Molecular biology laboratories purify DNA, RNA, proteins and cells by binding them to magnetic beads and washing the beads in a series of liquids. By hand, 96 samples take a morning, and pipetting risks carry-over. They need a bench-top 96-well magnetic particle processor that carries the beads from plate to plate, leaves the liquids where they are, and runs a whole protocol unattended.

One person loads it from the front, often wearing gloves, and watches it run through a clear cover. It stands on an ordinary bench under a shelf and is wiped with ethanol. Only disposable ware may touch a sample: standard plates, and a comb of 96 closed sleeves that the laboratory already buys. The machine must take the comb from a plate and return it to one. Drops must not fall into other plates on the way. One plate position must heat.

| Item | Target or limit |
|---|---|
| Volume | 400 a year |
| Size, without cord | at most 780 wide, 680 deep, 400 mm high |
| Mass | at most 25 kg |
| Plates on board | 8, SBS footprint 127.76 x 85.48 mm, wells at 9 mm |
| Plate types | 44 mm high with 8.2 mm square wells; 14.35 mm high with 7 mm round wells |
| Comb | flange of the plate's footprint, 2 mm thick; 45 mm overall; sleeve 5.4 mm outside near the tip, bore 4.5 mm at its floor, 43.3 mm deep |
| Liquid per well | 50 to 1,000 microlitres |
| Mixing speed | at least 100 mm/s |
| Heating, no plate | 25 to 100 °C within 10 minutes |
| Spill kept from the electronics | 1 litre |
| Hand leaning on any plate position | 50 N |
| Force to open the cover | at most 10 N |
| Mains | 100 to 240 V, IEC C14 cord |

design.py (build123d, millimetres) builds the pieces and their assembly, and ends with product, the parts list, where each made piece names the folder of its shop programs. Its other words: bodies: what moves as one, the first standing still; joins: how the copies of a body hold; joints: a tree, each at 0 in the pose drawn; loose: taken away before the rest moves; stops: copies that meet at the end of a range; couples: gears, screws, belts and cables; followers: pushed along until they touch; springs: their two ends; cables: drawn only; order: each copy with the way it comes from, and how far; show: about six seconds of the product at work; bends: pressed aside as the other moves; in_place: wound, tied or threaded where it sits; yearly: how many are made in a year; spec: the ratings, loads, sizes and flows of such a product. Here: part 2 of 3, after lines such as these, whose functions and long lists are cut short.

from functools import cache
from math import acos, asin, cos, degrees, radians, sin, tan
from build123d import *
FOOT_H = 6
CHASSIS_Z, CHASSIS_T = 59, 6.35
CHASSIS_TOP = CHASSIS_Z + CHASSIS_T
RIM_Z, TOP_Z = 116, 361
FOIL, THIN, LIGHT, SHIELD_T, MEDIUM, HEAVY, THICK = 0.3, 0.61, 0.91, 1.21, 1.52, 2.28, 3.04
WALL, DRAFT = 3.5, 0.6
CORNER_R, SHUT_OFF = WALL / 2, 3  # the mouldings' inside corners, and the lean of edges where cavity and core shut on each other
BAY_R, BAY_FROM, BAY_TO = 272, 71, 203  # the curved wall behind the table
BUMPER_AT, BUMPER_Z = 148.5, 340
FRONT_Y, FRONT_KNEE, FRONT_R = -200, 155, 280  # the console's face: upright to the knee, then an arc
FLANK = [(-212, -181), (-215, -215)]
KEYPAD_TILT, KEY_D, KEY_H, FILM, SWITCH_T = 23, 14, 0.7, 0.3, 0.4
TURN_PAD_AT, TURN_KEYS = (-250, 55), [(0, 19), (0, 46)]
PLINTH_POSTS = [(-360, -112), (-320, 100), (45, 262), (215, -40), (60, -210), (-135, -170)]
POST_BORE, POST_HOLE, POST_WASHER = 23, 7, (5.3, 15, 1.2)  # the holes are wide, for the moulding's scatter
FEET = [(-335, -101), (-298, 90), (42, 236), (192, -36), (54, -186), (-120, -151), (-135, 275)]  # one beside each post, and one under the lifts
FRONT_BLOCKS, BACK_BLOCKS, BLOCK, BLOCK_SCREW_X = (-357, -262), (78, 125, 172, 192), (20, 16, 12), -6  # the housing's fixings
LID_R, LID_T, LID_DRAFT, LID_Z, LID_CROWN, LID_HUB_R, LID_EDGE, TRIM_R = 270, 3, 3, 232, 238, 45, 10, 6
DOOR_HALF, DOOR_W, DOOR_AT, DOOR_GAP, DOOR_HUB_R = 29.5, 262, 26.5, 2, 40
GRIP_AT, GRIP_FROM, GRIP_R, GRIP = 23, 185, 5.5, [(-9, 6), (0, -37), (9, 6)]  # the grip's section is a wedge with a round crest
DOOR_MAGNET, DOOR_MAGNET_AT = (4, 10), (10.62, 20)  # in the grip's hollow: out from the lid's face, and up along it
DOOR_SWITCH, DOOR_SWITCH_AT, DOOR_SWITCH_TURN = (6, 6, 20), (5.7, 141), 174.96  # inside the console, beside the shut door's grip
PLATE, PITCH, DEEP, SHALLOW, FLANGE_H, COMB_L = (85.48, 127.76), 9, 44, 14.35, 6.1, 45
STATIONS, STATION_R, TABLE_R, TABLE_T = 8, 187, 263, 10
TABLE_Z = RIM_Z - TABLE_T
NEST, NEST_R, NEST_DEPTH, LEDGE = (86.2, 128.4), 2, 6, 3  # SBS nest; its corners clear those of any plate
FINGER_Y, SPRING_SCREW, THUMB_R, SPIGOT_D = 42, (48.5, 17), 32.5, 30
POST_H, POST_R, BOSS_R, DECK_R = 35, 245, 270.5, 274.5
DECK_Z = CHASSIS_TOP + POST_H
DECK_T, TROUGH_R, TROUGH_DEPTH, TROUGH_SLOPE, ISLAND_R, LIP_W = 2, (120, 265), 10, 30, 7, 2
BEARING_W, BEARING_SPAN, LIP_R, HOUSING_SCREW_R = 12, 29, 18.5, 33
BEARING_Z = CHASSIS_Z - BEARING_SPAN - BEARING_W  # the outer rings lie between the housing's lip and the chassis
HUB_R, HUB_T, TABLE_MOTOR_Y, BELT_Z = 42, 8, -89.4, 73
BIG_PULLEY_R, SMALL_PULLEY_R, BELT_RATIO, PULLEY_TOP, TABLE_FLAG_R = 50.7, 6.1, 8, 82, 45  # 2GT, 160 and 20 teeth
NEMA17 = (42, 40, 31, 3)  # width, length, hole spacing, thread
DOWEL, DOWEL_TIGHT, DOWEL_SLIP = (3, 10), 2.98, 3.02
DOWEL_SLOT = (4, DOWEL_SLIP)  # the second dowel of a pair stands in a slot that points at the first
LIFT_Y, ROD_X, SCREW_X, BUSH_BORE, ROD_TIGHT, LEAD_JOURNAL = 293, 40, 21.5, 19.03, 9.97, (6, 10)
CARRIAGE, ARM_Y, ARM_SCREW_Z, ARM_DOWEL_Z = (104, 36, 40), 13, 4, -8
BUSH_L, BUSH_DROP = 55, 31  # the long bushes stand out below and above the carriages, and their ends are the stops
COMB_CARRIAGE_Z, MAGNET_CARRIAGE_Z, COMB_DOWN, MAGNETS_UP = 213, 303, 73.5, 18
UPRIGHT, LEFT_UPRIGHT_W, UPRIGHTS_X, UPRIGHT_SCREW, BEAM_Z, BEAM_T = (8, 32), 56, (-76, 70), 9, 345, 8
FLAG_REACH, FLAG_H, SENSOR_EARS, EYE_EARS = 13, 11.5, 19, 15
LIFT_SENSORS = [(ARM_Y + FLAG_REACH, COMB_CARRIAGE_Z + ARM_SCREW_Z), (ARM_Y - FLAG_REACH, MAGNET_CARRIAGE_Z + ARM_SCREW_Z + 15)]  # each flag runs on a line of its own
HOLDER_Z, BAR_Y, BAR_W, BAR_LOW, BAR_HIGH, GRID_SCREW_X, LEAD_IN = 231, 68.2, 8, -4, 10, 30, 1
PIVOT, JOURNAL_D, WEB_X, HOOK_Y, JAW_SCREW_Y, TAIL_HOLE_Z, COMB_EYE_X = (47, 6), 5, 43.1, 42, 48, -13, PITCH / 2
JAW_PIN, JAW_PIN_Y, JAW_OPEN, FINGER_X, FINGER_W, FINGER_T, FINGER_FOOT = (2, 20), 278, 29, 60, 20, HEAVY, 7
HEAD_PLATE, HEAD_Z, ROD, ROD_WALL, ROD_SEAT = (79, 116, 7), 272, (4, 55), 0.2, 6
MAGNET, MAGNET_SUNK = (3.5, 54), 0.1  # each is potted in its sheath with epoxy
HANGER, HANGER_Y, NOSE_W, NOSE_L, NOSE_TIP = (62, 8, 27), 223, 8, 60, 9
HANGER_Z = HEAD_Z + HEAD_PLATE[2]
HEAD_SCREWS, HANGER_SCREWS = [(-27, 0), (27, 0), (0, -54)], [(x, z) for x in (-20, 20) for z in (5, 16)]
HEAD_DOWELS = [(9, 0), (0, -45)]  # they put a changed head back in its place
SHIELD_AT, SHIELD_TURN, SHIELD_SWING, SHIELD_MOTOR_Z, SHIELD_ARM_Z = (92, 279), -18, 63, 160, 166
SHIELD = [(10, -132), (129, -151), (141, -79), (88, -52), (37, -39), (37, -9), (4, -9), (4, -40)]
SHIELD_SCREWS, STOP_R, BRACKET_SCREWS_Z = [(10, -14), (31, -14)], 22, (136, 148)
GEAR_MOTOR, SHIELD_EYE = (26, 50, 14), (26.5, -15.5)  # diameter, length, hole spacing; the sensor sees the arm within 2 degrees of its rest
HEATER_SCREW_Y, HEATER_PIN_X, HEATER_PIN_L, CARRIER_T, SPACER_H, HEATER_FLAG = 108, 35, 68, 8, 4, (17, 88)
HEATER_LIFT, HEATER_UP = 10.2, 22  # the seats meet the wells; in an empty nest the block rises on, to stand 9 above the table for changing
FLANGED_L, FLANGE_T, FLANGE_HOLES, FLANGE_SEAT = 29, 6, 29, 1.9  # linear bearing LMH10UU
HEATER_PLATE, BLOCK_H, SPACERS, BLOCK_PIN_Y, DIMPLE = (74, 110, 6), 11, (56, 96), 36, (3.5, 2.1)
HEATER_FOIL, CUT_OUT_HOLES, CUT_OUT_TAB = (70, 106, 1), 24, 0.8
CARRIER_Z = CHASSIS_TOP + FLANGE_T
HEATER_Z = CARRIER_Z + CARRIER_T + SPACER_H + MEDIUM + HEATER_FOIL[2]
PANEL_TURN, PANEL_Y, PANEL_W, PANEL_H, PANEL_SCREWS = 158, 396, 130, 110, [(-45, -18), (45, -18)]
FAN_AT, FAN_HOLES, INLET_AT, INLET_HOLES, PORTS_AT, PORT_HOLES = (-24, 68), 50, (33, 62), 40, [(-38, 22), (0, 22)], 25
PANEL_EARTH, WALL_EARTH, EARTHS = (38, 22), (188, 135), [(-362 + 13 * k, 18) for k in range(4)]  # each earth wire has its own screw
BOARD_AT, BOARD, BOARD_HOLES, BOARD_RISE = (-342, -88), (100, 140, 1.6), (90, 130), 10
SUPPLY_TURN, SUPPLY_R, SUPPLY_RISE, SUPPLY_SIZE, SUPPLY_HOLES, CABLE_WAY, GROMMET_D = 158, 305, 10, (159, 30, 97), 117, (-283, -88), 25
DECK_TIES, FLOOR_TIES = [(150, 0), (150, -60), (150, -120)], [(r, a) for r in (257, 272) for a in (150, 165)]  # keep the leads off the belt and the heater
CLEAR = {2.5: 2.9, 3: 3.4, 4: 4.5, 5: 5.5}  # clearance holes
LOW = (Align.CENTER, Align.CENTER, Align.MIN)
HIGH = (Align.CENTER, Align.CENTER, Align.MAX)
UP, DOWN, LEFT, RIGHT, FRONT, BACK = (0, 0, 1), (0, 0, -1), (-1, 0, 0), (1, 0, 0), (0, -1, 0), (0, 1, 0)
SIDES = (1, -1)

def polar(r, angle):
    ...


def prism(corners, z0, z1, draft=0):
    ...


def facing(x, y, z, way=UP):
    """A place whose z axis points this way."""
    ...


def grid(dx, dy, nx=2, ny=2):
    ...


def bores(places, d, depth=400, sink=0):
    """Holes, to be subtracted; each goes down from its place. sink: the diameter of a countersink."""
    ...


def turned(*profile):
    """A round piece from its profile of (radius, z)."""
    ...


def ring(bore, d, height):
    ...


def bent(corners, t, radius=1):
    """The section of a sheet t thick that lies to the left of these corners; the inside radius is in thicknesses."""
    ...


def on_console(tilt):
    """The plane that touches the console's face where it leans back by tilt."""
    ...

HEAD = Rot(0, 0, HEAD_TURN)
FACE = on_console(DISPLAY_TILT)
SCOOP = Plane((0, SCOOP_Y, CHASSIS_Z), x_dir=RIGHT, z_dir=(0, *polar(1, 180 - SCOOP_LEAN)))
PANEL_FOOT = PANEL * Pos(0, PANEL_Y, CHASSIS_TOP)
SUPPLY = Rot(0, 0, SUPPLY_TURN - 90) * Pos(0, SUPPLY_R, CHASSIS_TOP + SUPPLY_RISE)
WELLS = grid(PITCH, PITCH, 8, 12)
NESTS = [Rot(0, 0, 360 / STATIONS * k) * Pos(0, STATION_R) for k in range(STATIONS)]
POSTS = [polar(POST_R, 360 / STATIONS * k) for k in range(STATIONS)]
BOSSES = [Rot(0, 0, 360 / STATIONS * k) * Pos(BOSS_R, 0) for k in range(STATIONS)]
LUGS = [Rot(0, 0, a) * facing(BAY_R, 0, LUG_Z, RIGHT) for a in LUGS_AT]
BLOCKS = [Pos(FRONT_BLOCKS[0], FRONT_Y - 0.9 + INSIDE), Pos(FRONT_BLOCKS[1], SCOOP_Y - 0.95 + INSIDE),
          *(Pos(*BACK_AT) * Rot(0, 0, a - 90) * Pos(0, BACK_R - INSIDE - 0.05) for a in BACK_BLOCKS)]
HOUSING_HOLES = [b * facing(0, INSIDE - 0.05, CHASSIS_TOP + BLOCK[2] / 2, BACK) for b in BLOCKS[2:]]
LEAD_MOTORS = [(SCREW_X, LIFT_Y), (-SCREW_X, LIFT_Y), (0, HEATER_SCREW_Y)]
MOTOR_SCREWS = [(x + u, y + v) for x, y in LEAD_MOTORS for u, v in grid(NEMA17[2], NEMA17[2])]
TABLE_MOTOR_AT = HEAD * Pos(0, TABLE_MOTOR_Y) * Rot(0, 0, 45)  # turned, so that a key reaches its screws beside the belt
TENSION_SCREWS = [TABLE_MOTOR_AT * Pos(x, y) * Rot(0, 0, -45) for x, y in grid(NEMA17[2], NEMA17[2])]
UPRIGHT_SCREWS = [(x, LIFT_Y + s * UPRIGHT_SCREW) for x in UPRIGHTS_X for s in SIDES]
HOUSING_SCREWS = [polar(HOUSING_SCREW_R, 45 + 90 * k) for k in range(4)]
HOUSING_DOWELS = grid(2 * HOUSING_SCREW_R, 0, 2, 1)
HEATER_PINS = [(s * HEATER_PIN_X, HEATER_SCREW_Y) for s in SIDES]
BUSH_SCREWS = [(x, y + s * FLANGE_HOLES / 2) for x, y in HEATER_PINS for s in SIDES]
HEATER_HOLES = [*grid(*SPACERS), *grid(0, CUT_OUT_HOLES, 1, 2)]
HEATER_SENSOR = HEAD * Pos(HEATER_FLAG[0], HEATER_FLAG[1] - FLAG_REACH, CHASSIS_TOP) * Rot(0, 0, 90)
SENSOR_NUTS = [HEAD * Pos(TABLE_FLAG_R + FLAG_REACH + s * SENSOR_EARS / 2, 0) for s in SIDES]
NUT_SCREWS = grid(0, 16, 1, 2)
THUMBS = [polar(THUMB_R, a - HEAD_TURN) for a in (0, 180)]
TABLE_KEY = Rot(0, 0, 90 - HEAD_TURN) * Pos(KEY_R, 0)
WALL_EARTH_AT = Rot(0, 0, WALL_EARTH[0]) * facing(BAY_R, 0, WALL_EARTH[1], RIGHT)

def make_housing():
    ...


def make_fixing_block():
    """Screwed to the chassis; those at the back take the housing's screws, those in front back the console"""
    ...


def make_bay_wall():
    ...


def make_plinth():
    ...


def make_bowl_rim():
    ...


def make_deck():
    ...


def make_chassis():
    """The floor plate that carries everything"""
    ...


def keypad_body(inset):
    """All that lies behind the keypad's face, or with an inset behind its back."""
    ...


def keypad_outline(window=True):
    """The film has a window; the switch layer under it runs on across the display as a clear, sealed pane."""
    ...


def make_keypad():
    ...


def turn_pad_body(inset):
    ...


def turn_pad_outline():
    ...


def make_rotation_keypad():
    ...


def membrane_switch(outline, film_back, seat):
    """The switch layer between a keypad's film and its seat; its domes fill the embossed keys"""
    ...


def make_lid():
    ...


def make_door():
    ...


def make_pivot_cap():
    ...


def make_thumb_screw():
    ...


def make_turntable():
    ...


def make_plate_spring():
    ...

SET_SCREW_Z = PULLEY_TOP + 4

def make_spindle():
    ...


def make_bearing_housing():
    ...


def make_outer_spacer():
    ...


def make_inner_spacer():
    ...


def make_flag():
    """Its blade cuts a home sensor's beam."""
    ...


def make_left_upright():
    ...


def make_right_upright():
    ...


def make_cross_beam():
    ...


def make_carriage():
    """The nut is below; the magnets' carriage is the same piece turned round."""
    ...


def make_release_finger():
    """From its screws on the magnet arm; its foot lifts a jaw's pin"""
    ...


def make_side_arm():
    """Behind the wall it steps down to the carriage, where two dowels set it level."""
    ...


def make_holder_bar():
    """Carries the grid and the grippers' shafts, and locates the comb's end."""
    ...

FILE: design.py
def make_grid():
    """Backs the comb's flange; its bars lie between the rods."""
    with BuildPart() as p:
        with BuildSketch():
            RectangleRounded(2 * WEB_X, 2 * BAR_Y + BAR_W, 1)
            with GridLocations(4 * PITCH, 4 * PITCH, 2, 3):
                RectangleRounded(4 * PITCH - 2.5, 4 * PITCH - 2.5, 1, mode=Mode.SUBTRACT)
            with GridLocations(2 * GRID_SCREW_X, 2 * BAR_Y, 2, 2):
                Circle(CLEAR[2.5] / 2, mode=Mode.SUBTRACT)
        extrude(amount=HEAVY)
    return p.part


SHAFT_L = BAR_Y - BAR_W / 2 - 0.1
JOURNAL_R = JOURNAL_D / 2 - 0.02
JOURNALS = [[(JOURNAL_R - 0.3, s * end), (JOURNAL_R, s * (end - 0.3)), (JOURNAL_R, s * SHAFT_L), (4, s * SHAFT_L)] for s, end in zip(SIDES, (JAW_PIN_Y + 3 - STATION_R, SHAFT_L + 7))]
SHAFT_FLAT = PIVOT[0] - WEB_X - THIN


def make_gripper_shaft():
    with BuildPart() as p:
        add(turned((0, JOURNALS[0][0][1]), *JOURNALS[0], *JOURNALS[1][::-1], (0, JOURNALS[1][0][1])))
        with Locations((SHAFT_FLAT + 5, 0)):
            Box(10, 10, 2 * BAR_Y, mode=Mode.SUBTRACT)
        add(bores([facing(SHAFT_FLAT, 0, s * JAW_SCREW_Y, RIGHT) for s in SIDES], 2.5), mode=Mode.SUBTRACT)
        add(bores([facing(SHAFT_FLAT, 0, JAW_PIN_Y - STATION_R, RIGHT)], JAW_PIN[0] - 0.02), mode=Mode.SUBTRACT)
    return p.part


def make_right_jaw():
    """Its hook lies under the comb's flange; a spring on its tail shuts it and holds the flange to the grid with 40 N"""
    back, hook, top, tail = WEB_X + THIN, -2.05 - THIN, PIVOT[1] + 3.5, TAIL_HOLE_Z - 2.5
    with BuildPart() as p:
        with BuildSketch(Plane.YZ.offset(WEB_X)):
            Polygon((-52, hook + 2 * THIN), (HOOK_Y + 1.5, hook + 2 * THIN), (HOOK_Y + 1.5, BAR_LOW - 1), (SHAFT_L - 6, tail), (BAR_Y + 3, tail), (BAR_Y + 3, BAR_LOW - 1),
                    (SHAFT_L - 1, BAR_LOW - 1), (SHAFT_L - 1, top), (-52, top), align=None)
            with Locations(*[(s * JAW_SCREW_Y, PIVOT[1]) for s in SIDES]):
                Circle(2.7 / 2, mode=Mode.SUBTRACT)
            with Locations((BAR_Y, TAIL_HOLE_Z)):
                Circle(0.8, mode=Mode.SUBTRACT)
        extrude(amount=THIN, dir=RIGHT)
        extrude(Plane.XZ * bent([(back - 2.5, hook), (back, hook), (back, 2)], THIN), HOOK_Y, both=True)
    return p.part


def make_left_jaw():
    return make_right_jaw().mirror(Plane.YZ)


# Magnet head

MAGNET_DOWELS = [(LIFT_Y - HANGER_Y + s * ARM_Y, MAGNET_CARRIAGE_Z - HANGER_Z + ARM_DOWEL_Z) for s in SIDES]


def make_magnet_arm():
    """From the hanger's foot: a web, two wings, two legs that pass the wall's slots, and a roof."""
    web, leg, knee, end = HANGER[1] / 2, CARRIAGE[0] / 2 + HEAVY, 268 - HANGER_Y, LIFT_Y + CARRIAGE[1] / 2 - HANGER_Y
    half, roof = HANGER[0] / 2, HANGER[2]
    wing = Vector(leg - half, knee - web)
    with BuildPart() as p:
        extrude(bent([(0, web), (half, web), (leg, knee), (leg, end)], HEAVY), 40, dir=UP)
        with BuildSketch(Plane((half, web), x_dir=wing, z_dir=wing.cross(Vector(UP)))):
            Polygon((-20, 0), (6, 0), (wing.length - 4, 10), (100, 10), (100, 35), (wing.length - 4, 35), (6, roof - 2 * HEAVY), (-20, roof - 2 * HEAVY), align=None)
        extrude(amount=leg, both=True, mode=Mode.INTERSECT)
        mirror(about=Plane.YZ)
        extrude(Plane.YZ * bent([(web + 8, roof), (web, roof), (web, 10)], HEAVY), half - 5, both=True)
        add(prism([(5 - half, web + 8), (half - 5, web + 8), (leg - 9, knee - 6), (9 - leg, knee - 6)], roof - HEAVY, roof))
        add(bores([facing(x, web, z, FRONT) for x, z in HANGER_SCREWS], CLEAR[3], HEAVY), mode=Mode.SUBTRACT)
        with BuildSketch(Plane.YZ):
            with Locations(*[(y, z - ARM_DOWEL_Z + ARM_SCREW_Z) for y, z in MAGNET_DOWELS]):
                Circle(CLEAR[4] / 2)
            with Locations(MAGNET_DOWELS[0]):
                Circle(DOWEL_SLIP / 2)
            with Locations(MAGNET_DOWELS[1]):
                SlotOverall(*DOWEL_SLOT)
        extrude(amount=leg, both=True, mode=Mode.SUBTRACT)
    return p.part


NOSE_FROM, SEATS = -10, (HANGER[2] - 3, HANGER[2] - 3, 8)


def make_head_hanger():
    w, t, h = HANGER
    with BuildPart() as p:
        with BuildSketch() as s:
            Rectangle(w, t)
            Rectangle(NOSE_W, NOSE_L, align=(Align.CENTER, Align.MAX))
            fillet(s.vertices().filter_by(lambda v: abs(v.X) < NOSE_W and v.Y > -t), 5)  # the cutter leaves the nose's root round
        extrude(amount=h)
        with BuildSketch(Plane.YZ):
            Polygon((NOSE_FROM, h), (-NOSE_L, h), (-NOSE_L, NOSE_TIP), align=None)
        extrude(amount=NOSE_W, both=True, mode=Mode.SUBTRACT)
        for (x, y), seat in zip(HEAD_SCREWS, SEATS):
            add(bores([(x, y, h)], CLEAR[3]) + bores([(x, y, h)], 6, h - seat), mode=Mode.SUBTRACT)
        add(bores([facing(x, -t / 2, z, FRONT) for x, z in HANGER_SCREWS], CLEAR[3], sink=6.8), mode=Mode.SUBTRACT)
        add(bores([facing(x, y, 0, DOWN) for x, y in HEAD_DOWELS], DOWEL_SLIP, 5), mode=Mode.SUBTRACT)
    return p.part


def make_head_plate():
    with BuildPart() as p:
        with BuildSketch():
            RectangleRounded(*HEAD_PLATE[:2], 3)
        extrude(amount=HEAD_PLATE[2])
        add(bores([facing(x, y, 0, DOWN) for x, y in WELLS], ROD[0] + 0.1, ROD_SEAT), mode=Mode.SUBTRACT)  # pitch 9; a jig holds the rods' tips while the glue sets
        for spots, d in ((HEAD_SCREWS, 3), (HEAD_DOWELS, DOWEL_TIGHT)):
            add(bores([(x, HANGER_Y + y - STATION_R, HEAD_PLATE[2]) for x, y in spots], d), mode=Mode.SUBTRACT)
    return p.part


def make_rod_sheath():
    return ring(ROD[0] - 2 * ROD_WALL, *ROD)


# Drip shield

def make_shield_bracket():
    """Holds the shield's motor; its curved slot stops the arm"""
    face, y = UPRIGHTS_X[1] + UPRIGHT[0] / 2 - SHIELD_AT[0], LIFT_Y - SHIELD_AT[1]
    with BuildPart() as p:
        extrude(Plane.XZ.offset(-y) * bent([(0, HEAVY), (face, HEAVY), (face, -30)], HEAVY), 15, both=True)
        with BuildSketch() as s:
            Polygon((-13, -14), (10, -21), (39, -21), (39, -10), (29, y), (14, y + 15), (-13, y + 15), align=None)
            fillet(s.vertices().filter_by(lambda v: v.X > 0 or v.Y < 0), 3)
        extrude(amount=HEAVY)
        with BuildSketch():
            Circle(6.25)
            with GridLocations(GEAR_MOTOR[2], GEAR_MOTOR[2], 2, 2):
                Circle(CLEAR[2.5] / 2)
            with Locations(SHIELD_EYE):
                Circle(2)
                with GridLocations(EYE_EARS, 0, 2, 1):
                    Circle(2.5 / 2)
            short = degrees(0.5 / STOP_R)  # the slot is wider than the pin, and its ends are the stops
            SlotArc(Edge.make_circle(STOP_R, start_angle=90 + SHIELD_TURN - SHIELD_SWING + short, end_angle=90 + SHIELD_TURN - short), 4.1)
        extrude(amount=HEAVY, mode=Mode.SUBTRACT)
        add(bores([facing(face, y, z - SHIELD_MOTOR_Z, LEFT) for z in BRACKET_SCREWS_Z], CLEAR[4], HEAVY), mode=Mode.SUBTRACT)
    return p.part


def make_shield_arm():
    with BuildPart() as p:
        with BuildSketch() as s:
            Polygon((-9, -6), (4, -18.5), (37, -18.5), (37, -9), (7, 6), (4, STOP_R + 4), (-4, STOP_R + 4), (-9, 6), align=None)
            fillet(s.vertices(), 3.5)
        extrude(amount=6)
        add(bores([(0, 0, 6)], 5.02) + bores([(0, STOP_R, 6)], DOWEL_TIGHT) + bores([(x, y, 6) for x, y in SHIELD_SCREWS], 3), mode=Mode.SUBTRACT)
        add(bores([facing(-9, 0, 3, LEFT)], 3, 9), mode=Mode.SUBTRACT)
    return p.part


def make_drip_shield():
    with BuildPart() as p:
        with BuildSketch() as s:
            with BuildLine():
                Polyline(*SHIELD[4:], *SHIELD[:3])
                ThreePointArc(*SHIELD[2:5])
            make_face()
            fillet(s.vertices(), 3)
            with Locations(*SHIELD_SCREWS):
                Circle(CLEAR[3] / 2, mode=Mode.SUBTRACT)
        extrude(amount=SHIELD_T)
    return p.part


# Heater

def make_heater_carrier():
    """From the station's middle"""
    tail = HEATER_SCREW_Y - STATION_R
    with BuildPart() as p:
        with BuildSketch() as s:
            wide, front = HEATER_PIN_X + 9, HEATER_FLAG[1] - 5 - STATION_R
            Polygon((-wide, front), (wide, front), (wide, tail + 13), (34, tail + 25), (34, 54), (-34, 54), (-34, tail + 25), (-wide, tail + 13), align=None)
            fillet(s.vertices(), 6)
            RectangleRounded(40, 76, 6, mode=Mode.SUBTRACT)
        extrude(amount=CARRIER_T)
        for spots, d in ((grid(*SPACERS), CLEAR[3]), ([(s * HEATER_PIN_X, tail) for s in SIDES], ROD_TIGHT), ([(0, tail)], 10.2), ([(x, tail + y) for x, y in NUT_SCREWS], 3),
                         ([(HEATER_FLAG[0], HEATER_FLAG[1] - STATION_R)], 4)):
            add(bores([(x, y, CARRIER_T) for x, y in spots], d), mode=Mode.SUBTRACT)
    return p.part


def make_heater_plate():
    w, l, t = HEATER_PLATE
    with BuildPart() as p:
        with BuildSketch():
            RectangleRounded(w, l, 3)
        extrude(amount=t)
        add(bores([(x, y, t) for x, y in HEATER_HOLES], 3) + bores([(0, s * BLOCK_PIN_Y, t) for s in SIDES], DOWEL_TIGHT), mode=Mode.SUBTRACT)
        add(facing(0, -l / 2, t / 2, FRONT) * turned((0, 0), (1.55, 0), (1.55, -12), (0, -12.9)), mode=Mode.SUBTRACT)  # for the temperature probe
    return p.part


def make_clamp_plate():
    """Presses the foil heater to the heater plate, and carries the cut-out"""
    with BuildPart() as p:
        with BuildSketch():
            RectangleRounded(*HEATER_PLATE[:2], 3)
            with Locations(*HEATER_HOLES):
                Circle(CLEAR[3] / 2, mode=Mode.SUBTRACT)
        extrude(amount=MEDIUM)
    return p.part


def make_heating_block():
    """Its 96 seats, at pitch 9, take the wells' bottoms"""
    with BuildPart() as p:
        with BuildSketch():
            RectangleRounded(*HEATER_PLATE[:2], 3)
        extrude(amount=BLOCK_H)
        with Locations(*[(x, y, BLOCK_H) for x, y in WELLS]):
            Cone(0, *DIMPLE, align=HIGH, mode=Mode.SUBTRACT)
        add(bores([facing(0, s * BLOCK_PIN_Y, 0, DOWN) for s in SIDES], 3.1, 5), mode=Mode.SUBTRACT)
    return p.part


# Electrics

def make_connector_panel():
    """From the middle of its outer foot line; it stands in the housing's notch."""
    half, knee, top = PANEL_W / 2 - 2, 10, PANEL_H - CHASSIS_T - 0.5
    with BuildPart() as p:
        extrude(Plane.YZ * bent([(-26, 0), (0, 0), (0, top)], THICK), half, both=True)
        with BuildSketch(Plane.XZ):
            Polygon((half, knee), (half, top), (half - (top - knee) * tan(radians(SHUT_OFF)), top), align=None)
            mirror(about=Plane.YZ)
            with Locations(FAN_AT):
                with Locations(*[(x, y) for x, y in grid(10, 10, 5, 5) if x * x + y * y < 25 ** 2]):
                    Circle(3.4)
                with GridLocations(FAN_HOLES, FAN_HOLES, 2, 2):
                    Circle(2.6)
            with Locations(INLET_AT):  # IEC C14 module
                RectangleRounded(27.5, 47.5, 1)
                with GridLocations(INLET_HOLES, 0, 2, 1):
                    Circle(1.5)
            with Locations(*PORTS_AT):  # D-sub 9
                RectangleRounded(19.7, 11.4, 1.5)
                with GridLocations(PORT_HOLES, 0, 2, 1):
                    Circle(1.5)
            with Locations(PANEL_EARTH):
                Circle(2)
        extrude(amount=THICK, mode=Mode.SUBTRACT)
        add(bores([(x, y, THICK) for x, y in PANEL_SCREWS], CLEAR[4]), mode=Mode.SUBTRACT)
    return p.part


def make_control_board():
    with BuildPart() as p:
        Box(*BOARD, align=LOW)
        add(bores([(x, y, BOARD[2]) for x, y in grid(*BOARD_HOLES)], 3.2), mode=Mode.SUBTRACT)
    return p.part


# Bought parts

@cache
def screw(name):
    """A socket screw by its standard name: cap (ISO4762), button (ISO7380), countersunk (ISO10642) or set (ISO4026); or a tapping screw."""
    kind, size = name.split()
    d, length = map(float, size.lstrip("M").split("x"))
    head = {"ISO4762": [(0.75 * d + 0.5, 0), (0.75 * d + 0.5, d)], "ISO7380": [(0.95 * d - 0.6 * (d == 8), 0), (0.87 * d - 0.6 * (d == 8), 0.22 * d), (0.4 * d, 0.55 * d)],
            "ISO10642": [(1.12 * d, 0)], "ISO4026": [], "TAPPING": [(0.95 * d, 0), (0.95 * d, 0.48 * d), (0.62 * d, 0.83 * d)]}[kind]
    tip = [(0.1 * d, -length), (d / 2, 0.8 * d - length)] if kind == "TAPPING" else [(0.38 * d, -length), (d / 2, 0.12 * d - length)]
    profile = [(0, -length), *tip, (d / 2, -0.62 * d * (kind == "ISO10642")), *head]
    with BuildPart() as p:
        add(turned(*profile, (0, profile[-1][1])))
        with BuildSketch(Plane.XY.offset(profile[-1][1])):
            RegularPolygon({"ISO4762": 0.4, "ISO4026": 0.25}.get(kind, 0.3) * d, 6, major_radius=False)
        extrude(amount=-0.45 * d, mode=Mode.SUBTRACT)
    return p.part


def hexagon(flats, height, bore, depth=None):
    with BuildPart() as p:
        with BuildSketch():
            RegularPolygon(flats / 2, 6, major_radius=False)
        extrude(amount=height)
        add(bores([(0, 0, height)], bore, depth or height), mode=Mode.SUBTRACT)
    return p.part


def standoff(d, flats, height):
    return hexagon(flats, height, d, 2.5 * d) + Cylinder(d / 2, 6, align=HIGH)


def pin(d, length):
    return turned((0, 0), (0.45 * d, 0), (d / 2, 0.05 * d), (d / 2, length - 0.05 * d), (0.45 * d, length), (0, length))


def stepper(width, length, spacing, thread, shaft):
    with BuildPart() as p:
        Box(width, width, length, align=HIGH)
        chamfer(p.edges().filter_by(Axis.Z), width / 12)
        Cylinder(11, 2, align=LOW)
        add(bores([(x, y, 0) for x, y in grid(spacing, spacing)], thread, 4.5) + bores([(0, 0, 2)], shaft + 0.06, length - 2), mode=Mode.SUBTRACT)
    return p.part


def rotor(d, length, flat=False):
    with BuildPart() as p:
        with Locations((0, 0, -25)):
            Cylinder(d / 2, length + 25, align=LOW)
        if flat:
            with Locations((-d / 2, 0, 4)):
                Box(1, d, length, align=LOW, mode=Mode.SUBTRACT)
    return p.part


def gear_motor():
    d, length, spacing = GEAR_MOTOR
    return turned((0, -length), (d / 2, -length), (d / 2, 0), (6, 0), (6, 2), (0, 2)) - bores([(x, y, 0) for x, y in grid(spacing, spacing)], 2.5, 4.5) - bores([(0, 0, 2)], 5.06, 30)


def lead_screw():
    d, length = LEAD_JOURNAL
    return rotor(8, LEAD_L - length) + Cylinder(d / 2, LEAD_L, align=LOW)


def flanged_bush():
    with BuildPart() as p:
        Cylinder(20, FLANGE_T, align=LOW)
        Box(25, 40, FLANGE_T, align=LOW, mode=Mode.INTERSECT)
        Cylinder(9.5, FLANGED_L - FLANGE_T, align=HIGH)
        Hole(10.04 / 2)
        with Locations(*[(0, s * FLANGE_HOLES / 2, FLANGE_T) for s in SIDES]):
            CounterBoreHole(CLEAR[4] / 2, 3.75, FLANGE_T - FLANGE_SEAT)
    return p.part


def lead_nut():
    with BuildPart() as p:
        add(turned((4, -10), (5, -10), (5, 0), (11, 0), (11, 3.5), (4, 3.5)))
        Box(10.2, 30, 30, mode=Mode.INTERSECT)
        add(bores([(x, y, 3.5) for x, y in NUT_SCREWS], 3.5, 3.5), mode=Mode.SUBTRACT)
    return p.part


def big_pulley():
    with BuildPart() as p:
        add(turned((12.5, -10), (BIG_PULLEY_R, -10), (BIG_PULLEY_R, 0), (20, 0), (20, 8), (12.5, 8)))
        add(bores([facing(0, 20, 4, BACK)], 5, 9) + bores([(TABLE_FLAG_R, 0, 0)], 4), mode=Mode.SUBTRACT)
    return p.part


def small_pulley():
    with BuildPart() as p:
        add(turned((2.51, -7), (8, -7), (8, -0.5), (SMALL_PULLEY_R, -0.5), (SMALL_PULLEY_R, 6.5), (8, 6.5), (8, 7.5), (2.51, 7.5)))
        add(bores([facing(-8, 0, -4, LEFT)], 3, 7), mode=Mode.SUBTRACT)
    return p.part


def collar():
    return ring(10.02, 20, 10) - bores([facing(0, 10, 5, BACK)], 5, 7)


def belt():
    def loop(grow):
        lean = degrees(acos((BIG_PULLEY_R - SMALL_PULLEY_R) / -TABLE_MOTOR_Y))
        big, small = ([Vector(polar(r + grow, -90 + s * lean)) + Vector(0, y) for s in SIDES] for r, y in ((BIG_PULLEY_R, 0), (SMALL_PULLEY_R, TABLE_MOTOR_Y)))
        with BuildSketch(mode=Mode.PRIVATE) as s:
            with BuildLine():
                ThreePointArc(big[0], (0, BIG_PULLEY_R + grow), big[1])
                Line(big[1], small[1])
                ThreePointArc(small[1], (0, TABLE_MOTOR_Y - SMALL_PULLEY_R - grow), small[0])
                Line(small[0], big[0])
            make_face()
        return s.sketch
    return extrude(loop(1.2) - loop(0), 6, dir=UP)


def sensor():
    with BuildPart() as p:
        Box(25, 6.5, 3, align=LOW)
        Box(13, 6.5, 11, align=LOW)
        with Locations((0, 0, 3)):
            Box(5, 7, 8, align=LOW, mode=Mode.SUBTRACT)
        add(bores([(s * SENSOR_EARS / 2, 0, 3) for s in SIDES], 3.2), mode=Mode.SUBTRACT)
    return p.part


def unit(size, holes, d, depth=400):
    """A box that stands on z = 0, with its fixing holes from below."""
    return Box(*size, align=LOW) - bores([facing(x, y, 0, DOWN) for x, y in holes], d, depth)


def eye():
    """A reflective sensor with two ears."""
    return unit((20, 6, 2.5), grid(EYE_EARS, 0, 2, 1), 2.7) + Box(9, 6, 4.5, align=LOW)


def cut_out():
    return unit((8, 31, CUT_OUT_TAB), grid(0, CUT_OUT_HOLES, 1, 2), 3.2) + Cylinder(7.5, 10, align=LOW)


def inlet():
    with BuildPart() as p:
        Box(48, 52, 2.5, align=LOW)
        with GridLocations(INLET_HOLES, 0, 2, 1):
            Hole(CLEAR[3] / 2)
        Box(27, 47, 30, align=HIGH)
        with Locations((0, -12, 2.5)):
            Box(24, 16, 17, align=HIGH, mode=Mode.SUBTRACT)
        with Locations((0, 15, 2.5)):
            Box(18, 11, 1.5, align=LOW)
    return p.part


def grommet():
    r = GROMMET_D / 2
    return turned((r - 3, -2), (r - 0.5, -2), (r + 0.8, 0), (r, 0), (r, CHASSIS_T), (r + 2, CHASSIS_T), (r + 2, CHASSIS_T + 2), (r - 3, CHASSIS_T + 2))


def port():
    return unit((31, 12.5, 2.5), grid(PORT_HOLES, 0, 2, 1), 3.2) + extrude(RectangleRounded(19.3, 10.7, 1.5), -14) + Box(17, 9, 6, align=LOW) - Box(15, 7, 6, align=LOW)


def fan():
    return unit((60, 60, 15), grid(FAN_HOLES, FAN_HOLES), 4.3) - ring(26, 57, 15) + Box(58, 3, 3, align=LOW)


def plate(height, square):
    """SBS plate with 96 wells."""
    with BuildPart() as well:
        with BuildSketch(Plane.XY.offset(4.6)):
            Rectangle(8.2, 8.2) if square else Circle(3.5)
        extrude(amount=height)
        extrude(well.faces().sort_by(Axis.Z)[0], 2.7, taper=50)
    with BuildPart() as p:
        with BuildSketch():
            RectangleRounded(*PLATE, 3.2)
        extrude(amount=FLANGE_H)
        with BuildSketch():
            RectangleRounded(PLATE[0] - 4, PLATE[1] - 4, 2)
        extrude(amount=height)
        Box(PLATE[0] - 8, PLATE[1] - 8, 3.4, align=LOW, mode=Mode.SUBTRACT)
        with Locations(*[(x, y, 3.4) for x, y in WELLS]):
            Cone(0, 4, 2.4, align=HIGH)
        with Locations(*WELLS):
            add(well.part, mode=Mode.SUBTRACT)
    return p.part


def tip_comb():
    with BuildPart() as p:
        with BuildSketch():
            RectangleRounded(*PLATE, 3.2)
        extrude(amount=-2)
        with Locations(*WELLS):
            add(turned((0, -2), (3.1, -2), (2.7, 1.2 - COMB_L), (0, -COMB_L)))
            add(turned((0, 0), (2.65, 0), (2.25, 1.7 - COMB_L), (0, 1.7 - COMB_L)), mode=Mode.SUBTRACT)
    return p.part


def plane(x, y, z, along, way):
    return Plane((x, y, z), x_dir=along, z_dir=way).location


def at(x, y, z):
    """A point or direction of the mechanism's frame, in the product's."""
    return [round(v, 3) for v in (HEAD * Pos(x, y, z)).position]


TABLE, SPINDLE_AT = HEAD * Pos(0, 0, TABLE_Z), HEAD * Pos(0, 0, BEARING_Z)
CARRIAGES = [HEAD * Pos(0, LIFT_Y, COMB_CARRIAGE_Z), HEAD * Pos(0, LIFT_Y, MAGNET_CARRIAGE_Z) * Rot(0, 0, 180)]
HOLDER, HANGER_AT = HEAD * Pos(0, STATION_R, HOLDER_Z), HEAD * Pos(0, HANGER_Y, HANGER_Z)
HEAD_PLATE_AT, CARRIER, HEATER = (HEAD * Pos(0, STATION_R, z) for z in (HEAD_Z, CARRIER_Z, HEATER_Z))
MOTORS = [*(HEAD * Pos(x, y, CHASSIS_Z) for x, y in LEAD_MOTORS), TABLE_MOTOR_AT * Pos(0, 0, CHASSIS_Z)]
SHIELD_MOTOR = HEAD * Pos(*SHIELD_AT, SHIELD_MOTOR_Z)
SHIELD_ARM = HEAD * Pos(*SHIELD_AT, SHIELD_ARM_Z) * Rot(0, 0, SHIELD_TURN)
NUTS = [*(c * facing(SCREW_X, 0, -CARRIAGE[2] / 2, DOWN) for c in CARRIAGES), HEAD * plane(0, HEATER_SCREW_Y, CARRIER_Z, RIGHT, DOWN)]
COLLARS = [*(HEAD * Pos(s * ROD_X, LIFT_Y, COMB_CARRIAGE_Z - BUSH_DROP - COMB_DOWN - 10) for s in SIDES), HEAD * Pos(*HEATER_PINS[0], CARRIER_Z - FLANGED_L - HEATER_UP - 10)]
ARMS = [(COMB_CARRIAGE_Z, CARRIAGE[0] / 2 + THICK), (MAGNET_CARRIAGE_Z, CARRIAGE[0] / 2 + HEAVY)]
ARM_SEATS = [(z + ARM_SCREW_Z, x + finger) for (z, x), finger in zip(ARMS, (0, FINGER_T))]
FLAGS = [*(HEAD * plane(-x, LIFT_Y + ARM_Y, z, way, LEFT) for (z, x), way in zip(ARM_SEATS, (BACK, FRONT))), HEAD * Pos(TABLE_FLAG_R, 0, PULLEY_TOP),
         HEAD * plane(*HEATER_FLAG, CARRIER_Z + CARRIER_T + LIGHT, FRONT, DOWN)]
SENSORS = [*(HEAD * plane(UPRIGHTS_X[0] + UPRIGHT[0] / 2, LIFT_Y + y, z, BACK, RIGHT) for y, z in LIFT_SENSORS), HEAD * plane(TABLE_FLAG_R + FLAG_REACH, 0, DECK_Z, RIGHT, DOWN), HEATER_SENSOR]
UPRIGHT_TIE = SENSORS[0] * Pos(-SENSOR_EARS / 2, -30)  # holds the lower sensor's lead between the two flags' lines
EYES = [HOLDER * plane(COMB_EYE_X, BAR_Y, BAR_LOW, RIGHT, DOWN), SHIELD_MOTOR * plane(*SHIELD_EYE, 0, RIGHT, DOWN)]
CUT_OUT = HEATER * plane(0, 0, -HEATER_FOIL[2] - MEDIUM, RIGHT, DOWN)
PROBE = HEATER * facing(0, -HEATER_PLATE[1] / 2, HEATER_PLATE[2] / 2, BACK)
SPRINGS = [TABLE * nest * Rot(0, 0, a) for nest in NESTS for a in (0, 180)]
IN_NEST = [TABLE * nest * Pos(0, 0, TABLE_T - NEST_DEPTH) for nest in NESTS]
FAN, INLET = PANEL_FOOT * plane(FAN_AT[0], -THICK, FAN_AT[1], RIGHT, FRONT), PANEL_FOOT * plane(INLET_AT[0], 0, INLET_AT[1], LEFT, BACK)
PORTS = [PANEL_FOOT * plane(x, 0, z, LEFT, BACK) for x, z in PORTS_AT]
STUDS = [(PANEL_FOOT * plane(PANEL_EARTH[0], 0, PANEL_EARTH[1], UP, FRONT), THICK), (WALL_EARTH_AT, MEDIUM)]
TERMINALS = [*(Pos(x, y, CHASSIS_TOP) * Rot(0, 0, 90) for x, y in EARTHS), *(place * Pos(0, 0, t) for place, t in STUDS)]
KEYPAD_AT, TURN_PAD = on_console(KEYPAD_TILT).location, SCOOP.location * Pos(*TURN_PAD_AT)
DISPLAY = FACE.location * Pos(0, 0, -WALL - 2 - 5)
DOOR_MAGNET_PLACE = Rot(0, 0, DOOR_AT - 90 - GRIP_AT) * Pos(LID_R, 0, RIM_Z) * Rot(0, -LID_DRAFT, 0) * Pos(DOOR_MAGNET_AT[0], 0, DOOR_MAGNET_AT[1])
DOOR_SWITCH_PLACE = (Pos(*FLANK[0], DOOR_SWITCH_AT[1]) * Rot(0, 0, DOOR_SWITCH_TURN)
                     * Pos(WALL + (DOOR_SWITCH_AT[1] - RIM_Z) * tan(radians(DRAFT)) + 0.03, DOOR_SWITCH_AT[0]) * Rot(0, DRAFT, 0))  # x points into the console
BOARD_Z, LEAD_L, HEATER_LEAD_L = CHASSIS_TOP + BOARD_RISE, 293, 40

if __name__ == "__main__":
    stepper_17, lock_nut, dowel = stepper(*NEMA17, 8), hexagon(5.5, 2.4, 3) + ring(3, 5.2, 4), pin(*DOWEL)
    spring_strip, deep_plate, shallow_plate, sheath, magnet = make_plate_spring(), plate(DEEP, True), plate(SHALLOW, False), make_rod_sheath(), pin(*MAGNET)
    assembly = Compound(children=[
        Pos(0, 0, CHASSIS_Z) * make_chassis(),  # Chassis-1
        Location() * make_plinth(),  # Plinth-1
        *[facing(x, y, CHASSIS_Z - WALL, DOWN) * ring(*POST_WASHER) for x, y in PLINTH_POSTS],  # Plinth washer
        *[facing(x, y, CHASSIS_Z - WALL - POST_WASHER[2], DOWN) * screw("ISO4762 M5x10") for x, y in PLINTH_POSTS],  # Plinth screw
        *[Pos(x, y, FOOT_H) * turned((0, -FOOT_H), (8.4, -FOOT_H), (10, 0), (0, 0)) for x, y in FEET],  # Foot
        Location() * make_housing(),  # Housing-1
        *[b * Pos(0, 0, CHASSIS_TOP) * make_fixing_block() for b in BLOCKS],  # Fixing block
        *[b * facing(BLOCK_SCREW_X, 0, CHASSIS_Z, DOWN) * screw("ISO7380 M4x16") for b in BLOCKS[:2]],  # Console screw
        *[b * facing(BLOCK_SCREW_X, 0, CHASSIS_Z, DOWN) * screw("ISO10642 M4x16") for b in BLOCKS[2:]],  # Block screw
        *[place * ring(4.3, 9, 0.8) for place in HOUSING_HOLES],  # Housing washer
        *[place * Pos(0, 0, 0.8) * screw("ISO7380 M4x16") for place in HOUSING_HOLES],  # Housing screw
        KEYPAD_AT * membrane_switch(keypad_outline(False), keypad_body(FILM), Pos(0, 0, -FRONT_R) * Cylinder(FRONT_R, 220, rotation=(0, 90, 0))),  # Membrane switch-1
        TURN_PAD * membrane_switch(turn_pad_outline(), turn_pad_body(FILM), Box(200, 200, 40, align=HIGH)),  # Small membrane switch-1
        KEYPAD_AT * Pos(0, 0, SWITCH_T) * make_keypad(),  # Keypad-1
        TURN_PAD * Pos(0, 0, SWITCH_T) * make_rotation_keypad(),  # Rotation keypad-1
        DISPLAY * Box(88, 66, 5, align=LOW),  # Display-1
        Location() * make_bowl_rim(),  # Bowl rim-1
        Pos(0, 0, DECK_Z) * make_deck(),  # Deck-1
        *[b * facing(0, 0, DECK_Z, DOWN) * screw("TAPPING 2.9x9.5") for b in BOSSES],  # Rim screw
        *[Pos(x, y, CHASSIS_TOP) * standoff(4, 7, POST_H) for x, y in POSTS],  # Deck post
        *[Pos(x, y, DECK_Z + DECK_T) * screw("ISO7380 M4x8") for x, y in POSTS],  # Deck screw
        Location() * make_bay_wall(),  # Bay wall-1
        LUGS[0] * Rot(180, 0, 0) * screw("ISO7380 M3x10"),  # Wall screw-1
        *[lug * Cylinder(1.5, 10, align=LOW) for lug in LUGS[1:]],  # Wall stud
        *[lug * Pos(0, 0, MEDIUM + 3.5) * ring(3.2, 9, 0.8) for lug in LUGS],  # Wall washer
        *[lug * Pos(0, 0, MEDIUM + 4.3) * lock_nut for lug in LUGS],  # Wall nut
        Rot(0, 0, BUMPER_AT) * facing(BAY_R - 0.09, 0, BUMPER_Z, RIGHT) * turned((0, -5), (4, -5), (7, -2), (7, 0), (0, 0)),  # Bumper-1
        Location() * make_lid(),  # Lid-1
        Rot(0, 0, DOOR_AT) * make_door(),  # Door-1
        DOOR_MAGNET_PLACE * pin(*DOOR_MAGNET),  # Door magnet-1
        DOOR_SWITCH_PLACE * Box(*DOOR_SWITCH, align=(Align.MIN, Align.CENTER, Align.CENTER)),  # Door switch-1
        Pos(0, 0, LID_CROWN) * make_pivot_cap(),  # Pivot cap-1

        Pos(0, 0, LID_CROWN) * ring(10.5, 20, DOOR_GAP),  # Door washer-1
        Pos(0, 0, LID_CROWN - LID_T - 1) * ring(5.3, 10, 1),  # Pivot washer-1
        facing(0, 0, LID_CROWN - LID_T - 1, DOWN) * (hexagon(8, 4.7, 5) + ring(5, 7.2, 6.2)),  # Pivot nut-1
        SPINDLE_AT * make_bearing_housing(),  # Bearing housing-1
        *[HEAD * facing(x, y, CHASSIS_Z - 6, DOWN) * screw("ISO4762 M4x12") for x, y in HOUSING_SCREWS],  # Flange screw
        *[HEAD * Pos(x, y, CHASSIS_TOP - DOWEL[1]) * dowel for x, y in HOUSING_DOWELS],  # Flange dowel
        *[SPINDLE_AT * Pos(0, 0, z) * ring(27.5, 42, BEARING_W) for z in (0, BEARING_SPAN)],  # Bearing outer ring
        *[SPINDLE_AT * Pos(0, 0, z) * ring(20, 27, BEARING_W) for z in (0, BEARING_SPAN)],  # Bearing inner ring
        SPINDLE_AT * Pos(0, 0, BEARING_W) * make_outer_spacer(),  # Outer spacer-1
        SPINDLE_AT * Pos(0, 0, BEARING_W) * make_inner_spacer(),  # Inner spacer-1
        SPINDLE_AT * make_spindle(),  # Spindle-1
        SPINDLE_AT * Pos(0, 0, -2) * ring(8.4, 24, 2),  # End washer-1
        SPINDLE_AT * facing(0, 0, -2, DOWN) * screw("ISO7380 M8x16"),  # End screw-1
        HEAD * Pos(0, 0, PULLEY_TOP) * big_pulley(),  # Table pulley-1
        HEAD * facing(0, 19.5, SET_SCREW_Z, BACK) * screw("ISO4026 M5x8"),  # Pulley screw-1
        HEAD * Pos(0, TABLE_MOTOR_Y, BELT_Z) * small_pulley(),  # Motor pulley-1
        HEAD * facing(-7, TABLE_MOTOR_Y, BELT_Z - 4, LEFT) * screw("ISO4026 M3x5"),  # Shaft screw-1
        HEAD * Pos(0, 0, BELT_Z) * belt(),  # Belt-1
        MOTORS[3] * stepper(*NEMA17, 5),  # Table motor-1
        HEAD * Pos(0, TABLE_MOTOR_Y, CHASSIS_Z) * rotor(5, 24, flat=True),  # Table motor shaft-1
        *[place * Pos(0, 0, CHASSIS_TOP) * ring(3.2, 7, 0.5) for place in TENSION_SCREWS],  # Tension washer
        *[place * Pos(0, 0, CHASSIS_TOP + 0.5) * screw("ISO4762 M3x10") for place in TENSION_SCREWS],  # Tension screw
        TABLE * make_turntable(),  # Turntable-1
        *[TABLE * Pos(x, y, TABLE_T) * make_thumb_screw() for x, y in THUMBS],  # Thumb screw
        *[place * spring_strip for place in SPRINGS],  # Plate spring
        *[place * facing(SPRING_SCREW[0], s * SPRING_SCREW[1], -FOIL, DOWN) * screw("ISO7380 M3x10") for place in SPRINGS for s in SIDES],  # Strip screw
        *[IN_NEST[k] * deep_plate for k in (3, 0, 2, 4)],  # Deep-well plate
        *[IN_NEST[k] * shallow_plate for k in (5, 6)],  # Shallow plate
        MOTORS[0] * stepper_17,  # Mixing motor-1
        MOTORS[0] * lead_screw(),  # Mixing screw-1
        MOTORS[1] * stepper_17,  # Lift motor-1
        MOTORS[1] * lead_screw(),  # Lead screw-1
        MOTORS[2] * stepper_17,  # Heater motor-1
        MOTORS[2] * rotor(8, HEATER_LEAD_L),  # Short lead screw-1
        *[HEAD * Pos(x, y, CHASSIS_TOP) * screw("ISO4762 M3x10") for x, y in MOTOR_SCREWS],  # Motor screw
        HEAD * Pos(UPRIGHTS_X[0], LIFT_Y, CHASSIS_TOP) * make_left_upright(),  # Left upright-1
        HEAD * Pos(UPRIGHTS_X[1], LIFT_Y, CHASSIS_TOP) * make_right_upright(),  # Right upright-1
        HEAD * Pos(0, LIFT_Y, BEAM_Z) * make_cross_beam(),  # Cross beam-1
        *[HEAD * facing(x, y, CHASSIS_Z, DOWN) * screw("ISO4762 M4x16") for x, y in UPRIGHT_SCREWS],  # Upright screw
        *[HEAD * Pos(x, y, BEAM_Z + BEAM_T) * screw("ISO7380 M4x16") for x, y in UPRIGHT_SCREWS],  # Beam screw
        *[HEAD * Pos(s * ROD_X, LIFT_Y, CHASSIS_Z) * pin(10, BEAM_Z + BEAM_T - CHASSIS_Z) for s in SIDES],  # Guide rod
        *[HEAD * facing(s * ROD_X, LIFT_Y + 15, BEAM_Z + BEAM_T / 2, BACK) * screw("ISO4026 M4x10") for s in SIDES],  # Rod screw
        *[HEAD * Pos(s * SCREW_X, LIFT_Y, BEAM_Z) * ring(LEAD_JOURNAL[0] + 0.05, 10, BEAM_T) for s in SIDES],  # Steady bush
        *[place * make_carriage() for place in CARRIAGES],  # Carriage
        *[place * Pos(s * ROD_X, 0, -BUSH_DROP) * ring(10.04, 19, BUSH_L) for place in CARRIAGES for s in SIDES],  # Ball bush
        *[HEAD * Pos(x, y, CHASSIS_TOP) * flanged_bush() for x, y in HEATER_PINS],  # Flanged bush
        *[HEAD * Pos(x, y, CHASSIS_TOP + FLANGE_SEAT) * screw("ISO4762 M4x8") for x, y in BUSH_SCREWS],  # Bush screw
        NUTS[0] * lead_nut(),  # Mixing nut-1
        *[place * lead_nut() for place in NUTS[1:]],  # Lead nut
        *[place * Pos(x, y, 3.5) * screw("ISO4762 M3x8") for place in NUTS for x, y in NUT_SCREWS],  # Nut screw
        *[place * collar() for place in COLLARS],  # Stop collar
        *[place * facing(0, 13, 5, BACK) * screw("ISO4026 M5x8") for place in COLLARS],  # Collar screw
        *[HEAD * facing(s * (x + LIGHT * (s < 0 < t)), LIFT_Y + t * ARM_Y, z, (s, 0, 0)) * screw("ISO7380 M4x12") for z, x in ARM_SEATS for s in SIDES for t in SIDES],  # Arm screw
        *[HEAD * facing(s * x, LIFT_Y + t * ARM_Y, z + ARM_DOWEL_Z, (-s, 0, 0)) * dowel for z, x in ARMS for s in SIDES for t in SIDES],  # Arm dowel
        *[HEAD * plane(s * ARMS[1][1], LIFT_Y, ARM_SEATS[1][0], (s, 0, 0), UP) * make_release_finger() for s in SIDES],  # Release finger
        *[place * make_flag() for place in FLAGS],  # Flag
        FLAGS[2] * Pos(0, 0, LIGHT) * screw("ISO7380 M4x8"),  # Flag screw-1
        FLAGS[3] * Rot(180, 0, 0) * screw("ISO7380 M4x8"),  # Flag screw-2
        *[place * sensor() for place in SENSORS],  # Home sensor
        *[place * Pos(s * SENSOR_EARS / 2, 0, 3) * screw("ISO4762 M3x8") for place in SENSORS[:2] for s in SIDES],  # Sensor screw
        *[SENSORS[2] * Pos(s * SENSOR_EARS / 2, 0, 3) * screw("ISO4762 M3x8") for s in SIDES],  # Deck sensor screw
        *[place * Pos(0, 0, DECK_Z + DECK_T) * hexagon(5.5, 2.4, 3) for place in SENSOR_NUTS],  # Sensor nut
        *[SENSORS[3] * Pos(s * SENSOR_EARS / 2, 0, 3) * screw("ISO7380 M3x8") for s in SIDES],  # Floor sensor screw
        EYES[0] * eye(),  # Comb sensor-1
        EYES[1] * eye(),  # Shield sensor-1
        *[place * Pos(s * EYE_EARS / 2, 0, 2.5) * screw("ISO7380 M2.5x6") for place in EYES for s in SIDES],  # Small sensor screw
        *[HOLDER * plane(x, 0, 0, BACK, RIGHT) * make_side_arm() for x in (CARRIAGE[0] / 2, -CARRIAGE[0] / 2 - THICK)],  # Side arm
        *[HOLDER * Pos(0, -s * BAR_Y) * make_holder_bar() for s in SIDES],  # Holder bar
        *[HOLDER * facing(s * ARMS[0][1], t * BAR_Y, 0, (s, 0, 0)) * screw("ISO7380 M3x8") for s in SIDES for t in SIDES],  # Bar screw
        HOLDER * make_grid(),  # Grid-1
        *[HOLDER * Pos(s * GRID_SCREW_X, -t * BAR_Y, HEAVY) * screw("ISO7380 M2.5x6") for t in SIDES for s in SIDES],  # Grid screw
        *[HOLDER * plane(s * PIVOT[0], 0, PIVOT[1], (-s, 0, 0), BACK) * make_gripper_shaft() for s in SIDES],  # Gripper shaft
        *[HEAD * facing(s * (PIVOT[0] - JOURNAL_R), JAW_PIN_Y, HOLDER_Z + PIVOT[1], (s, 0, 0)) * pin(*JAW_PIN) for s in SIDES],  # Jaw pin
        HOLDER * make_right_jaw(),  # Right jaw-1
        HOLDER * make_left_jaw(),  # Left jaw-1
        *[HOLDER * facing(s * WEB_X, t * JAW_SCREW_Y, PIVOT[1], (-s, 0, 0)) * screw("ISO7380 M2.5x6") for s in SIDES for t in SIDES],  # Jaw screw
        HOLDER * facing(-WEB_X, BAR_Y, TAIL_HOLE_Z, RIGHT) * ring(3.6, 5, 2 * WEB_X),  # Jaw spring-1
        HOLDER * tip_comb(),  # Tip comb-1
        HANGER_AT * make_magnet_arm(),  # Magnet arm-1
        HANGER_AT * make_head_hanger(),  # Head hanger-1
        *[HANGER_AT * facing(x, -HANGER[1] / 2, z, FRONT) * screw("ISO10642 M3x16") for x, z in HANGER_SCREWS],  # Hanger screw
        *[HANGER_AT * facing(x, HANGER[1] / 2 + HEAVY, z, BACK) * lock_nut for x, z in HANGER_SCREWS],  # Hanger nut
        HEAD_PLATE_AT * make_head_plate(),  # Head plate-1
        *[HANGER_AT * Pos(x, y, SEATS[0]) * screw("ISO4762 M3x30") for x, y in HEAD_SCREWS[:2]],  # Head screw
        HANGER_AT * Pos(*HEAD_SCREWS[2], SEATS[2]) * screw("ISO4762 M3x14"),  # Nose screw-1
        *[HANGER_AT * Pos(x, y, -HEAD_PLATE[2]) * dowel for x, y in HEAD_DOWELS],  # Head dowel
        *[HEAD_PLATE_AT * Pos(x, y, ROD_SEAT - ROD[1]) * sheath for x, y in WELLS],  # Rod sheath
        *[HEAD_PLATE_AT * Pos(x, y, ROD_SEAT - ROD[1] + MAGNET_SUNK) * magnet for x, y in WELLS],  # Magnet rod
        SHIELD_MOTOR * make_shield_bracket(),  # Shield bracket-1
        *[HEAD * facing(UPRIGHTS_X[1] + UPRIGHT[0] / 2 + HEAVY, LIFT_Y, z, RIGHT) * screw("ISO7380 M4x10") for z in BRACKET_SCREWS_Z],  # Bracket screw
        SHIELD_MOTOR * gear_motor(),  # Shield motor-1
        SHIELD_MOTOR * Rot(0, 0, SHIELD_TURN) * rotor(5, 15, flat=True),  # Shield motor shaft-1
        *[SHIELD_MOTOR * Pos(x, y, HEAVY) * screw("ISO4762 M2.5x5") for x, y in grid(GEAR_MOTOR[2], GEAR_MOTOR[2])],  # Shield motor screw
        SHIELD_ARM * make_shield_arm(),  # Shield arm-1
        SHIELD_ARM * facing(-7, 0, 3, LEFT) * screw("ISO4026 M3x5"),  # Shaft screw-2
        SHIELD_ARM * Pos(0, STOP_R, -5.5) * dowel,  # Dowel-1
        SHIELD_ARM * Pos(0, 0, 6) * make_drip_shield(),  # Drip shield-1
        *[SHIELD_ARM * Pos(x, y, 6 + SHIELD_T) * screw("ISO7380 M3x6") for x, y in SHIELD_SCREWS],  # Shield screw
        CARRIER * make_heater_carrier(),  # Heater carrier-1
        *[HEAD * Pos(x, y, CARRIER_Z + CARRIER_T - HEATER_PIN_L) * pin(10, HEATER_PIN_L) for x, y in HEATER_PINS],  # Guide pin
        *[CARRIER * Pos(x, y, CARRIER_T) * ring(3.2, 6, SPACER_H) for x, y in grid(*SPACERS)],  # Insulator
        *[CARRIER * facing(x, y, 0, DOWN) * screw("ISO4762 M3x20") for x, y in grid(*SPACERS)],  # Heater screw
        HEATER * make_heater_plate(),  # Heater plate-1
        HEATER * Pos(0, 0, -HEATER_FOIL[2]) * unit(HEATER_FOIL, HEATER_HOLES, 4.5),  # Foil heater-1
        CARRIER * Pos(0, 0, CARRIER_T + SPACER_H) * make_clamp_plate(),  # Clamp plate-1
        CUT_OUT * cut_out(),  # Thermal cut-out-1
        *[CUT_OUT * Pos(0, s * CUT_OUT_HOLES / 2, CUT_OUT_TAB) * screw("ISO4762 M3x8") for s in SIDES],  # Cut-out screw
        PROBE * pin(3, 12),  # Temperature probe-1
        *[HEATER * Pos(0, s * BLOCK_PIN_Y) * pin(3, 10) for s in SIDES],  # Block pin
        TABLE * TABLE_KEY * Pos(0, 0, -6.5) * dowel,  # Dowel-2
        HEATER * Pos(0, 0, HEATER_PLATE[2]) * make_heating_block(),  # Heating block-1
        PANEL_FOOT * make_connector_panel(),  # Connector panel-1
        *[PANEL_FOOT * Pos(x, y, THICK) * screw("ISO7380 M4x8") for x, y in PANEL_SCREWS],  # Panel screw
        FAN * fan(),  # Fan-1
        *[FAN * facing(x, y, -THICK, DOWN) * screw("TAPPING 4.8x13") for x, y in grid(FAN_HOLES, FAN_HOLES)],  # Fan screw
        INLET * inlet(),  # Mains inlet-1
        *[INLET * Pos(x, y, 2.5) * screw("ISO7380 M3x6") for x, y in grid(INLET_HOLES, 0, 2, 1)],  # Inlet screw
        PORTS[0] * port(),  # USB socket-1
        PORTS[1] * port(),  # Serial socket-1
        *[PORTS[0] * Pos(x, y, 2.5) * screw("ISO7380 M3x6") for x, y in grid(PORT_HOLES, 0, 2, 1)],  # Socket screw
        *[PORTS[1] * Pos(x, y, 2.5) * (hexagon(4.8, 5, 2.8, 4) + Cylinder(1.5, 6, align=HIGH)) for x, y in grid(PORT_HOLES, 0, 2, 1)],  # Jack post
        SUPPLY * unit(SUPPLY_SIZE, grid(SUPPLY_HOLES, 0, 2, 1), 3, 5),  # Power supply-1
        *[SUPPLY * facing(s * SUPPLY_HOLES / 2, 0, 0, DOWN) * ring(3.2, 10, SUPPLY_RISE) for s in SIDES],  # Supply spacer
        *[SUPPLY * facing(s * SUPPLY_HOLES / 2, 0, -SUPPLY_RISE - CHASSIS_T, DOWN) * screw("ISO4762 M3x20") for s in SIDES],  # Supply screw
        *[place * Pos(0, 0, 0.5) * ring(4.3, 8, 0.8) for place in TERMINALS],  # Earth terminal
        *[place * ring(4.3, 8, 0.5) for place in TERMINALS],  # Earth washer
        *[place * Pos(0, 0, 1.3) * screw("ISO4762 M4x6") for place in TERMINALS[:4]],  # Earth screw
        *[place * Cylinder(2, 10, align=LOW) for place, _ in STUDS],  # Earth stud
        *[place * Pos(0, 0, 1.3) * hexagon(7, 3.2, 4) for place in TERMINALS[4:]],  # Earth nut
        Pos(*CABLE_WAY, CHASSIS_Z) * grommet(),  # Grommet-1
        *[facing(*polar(r, a), DECK_Z - TROUGH_DEPTH, DOWN) * Box(10, 10, 3.8, align=LOW) for r, a in DECK_TIES],  # Tie mount
        *[Pos(*polar(r, a), CHASSIS_TOP) * Box(10, 10, 3.8, align=LOW) for r, a in FLOOR_TIES],  # Tie mount
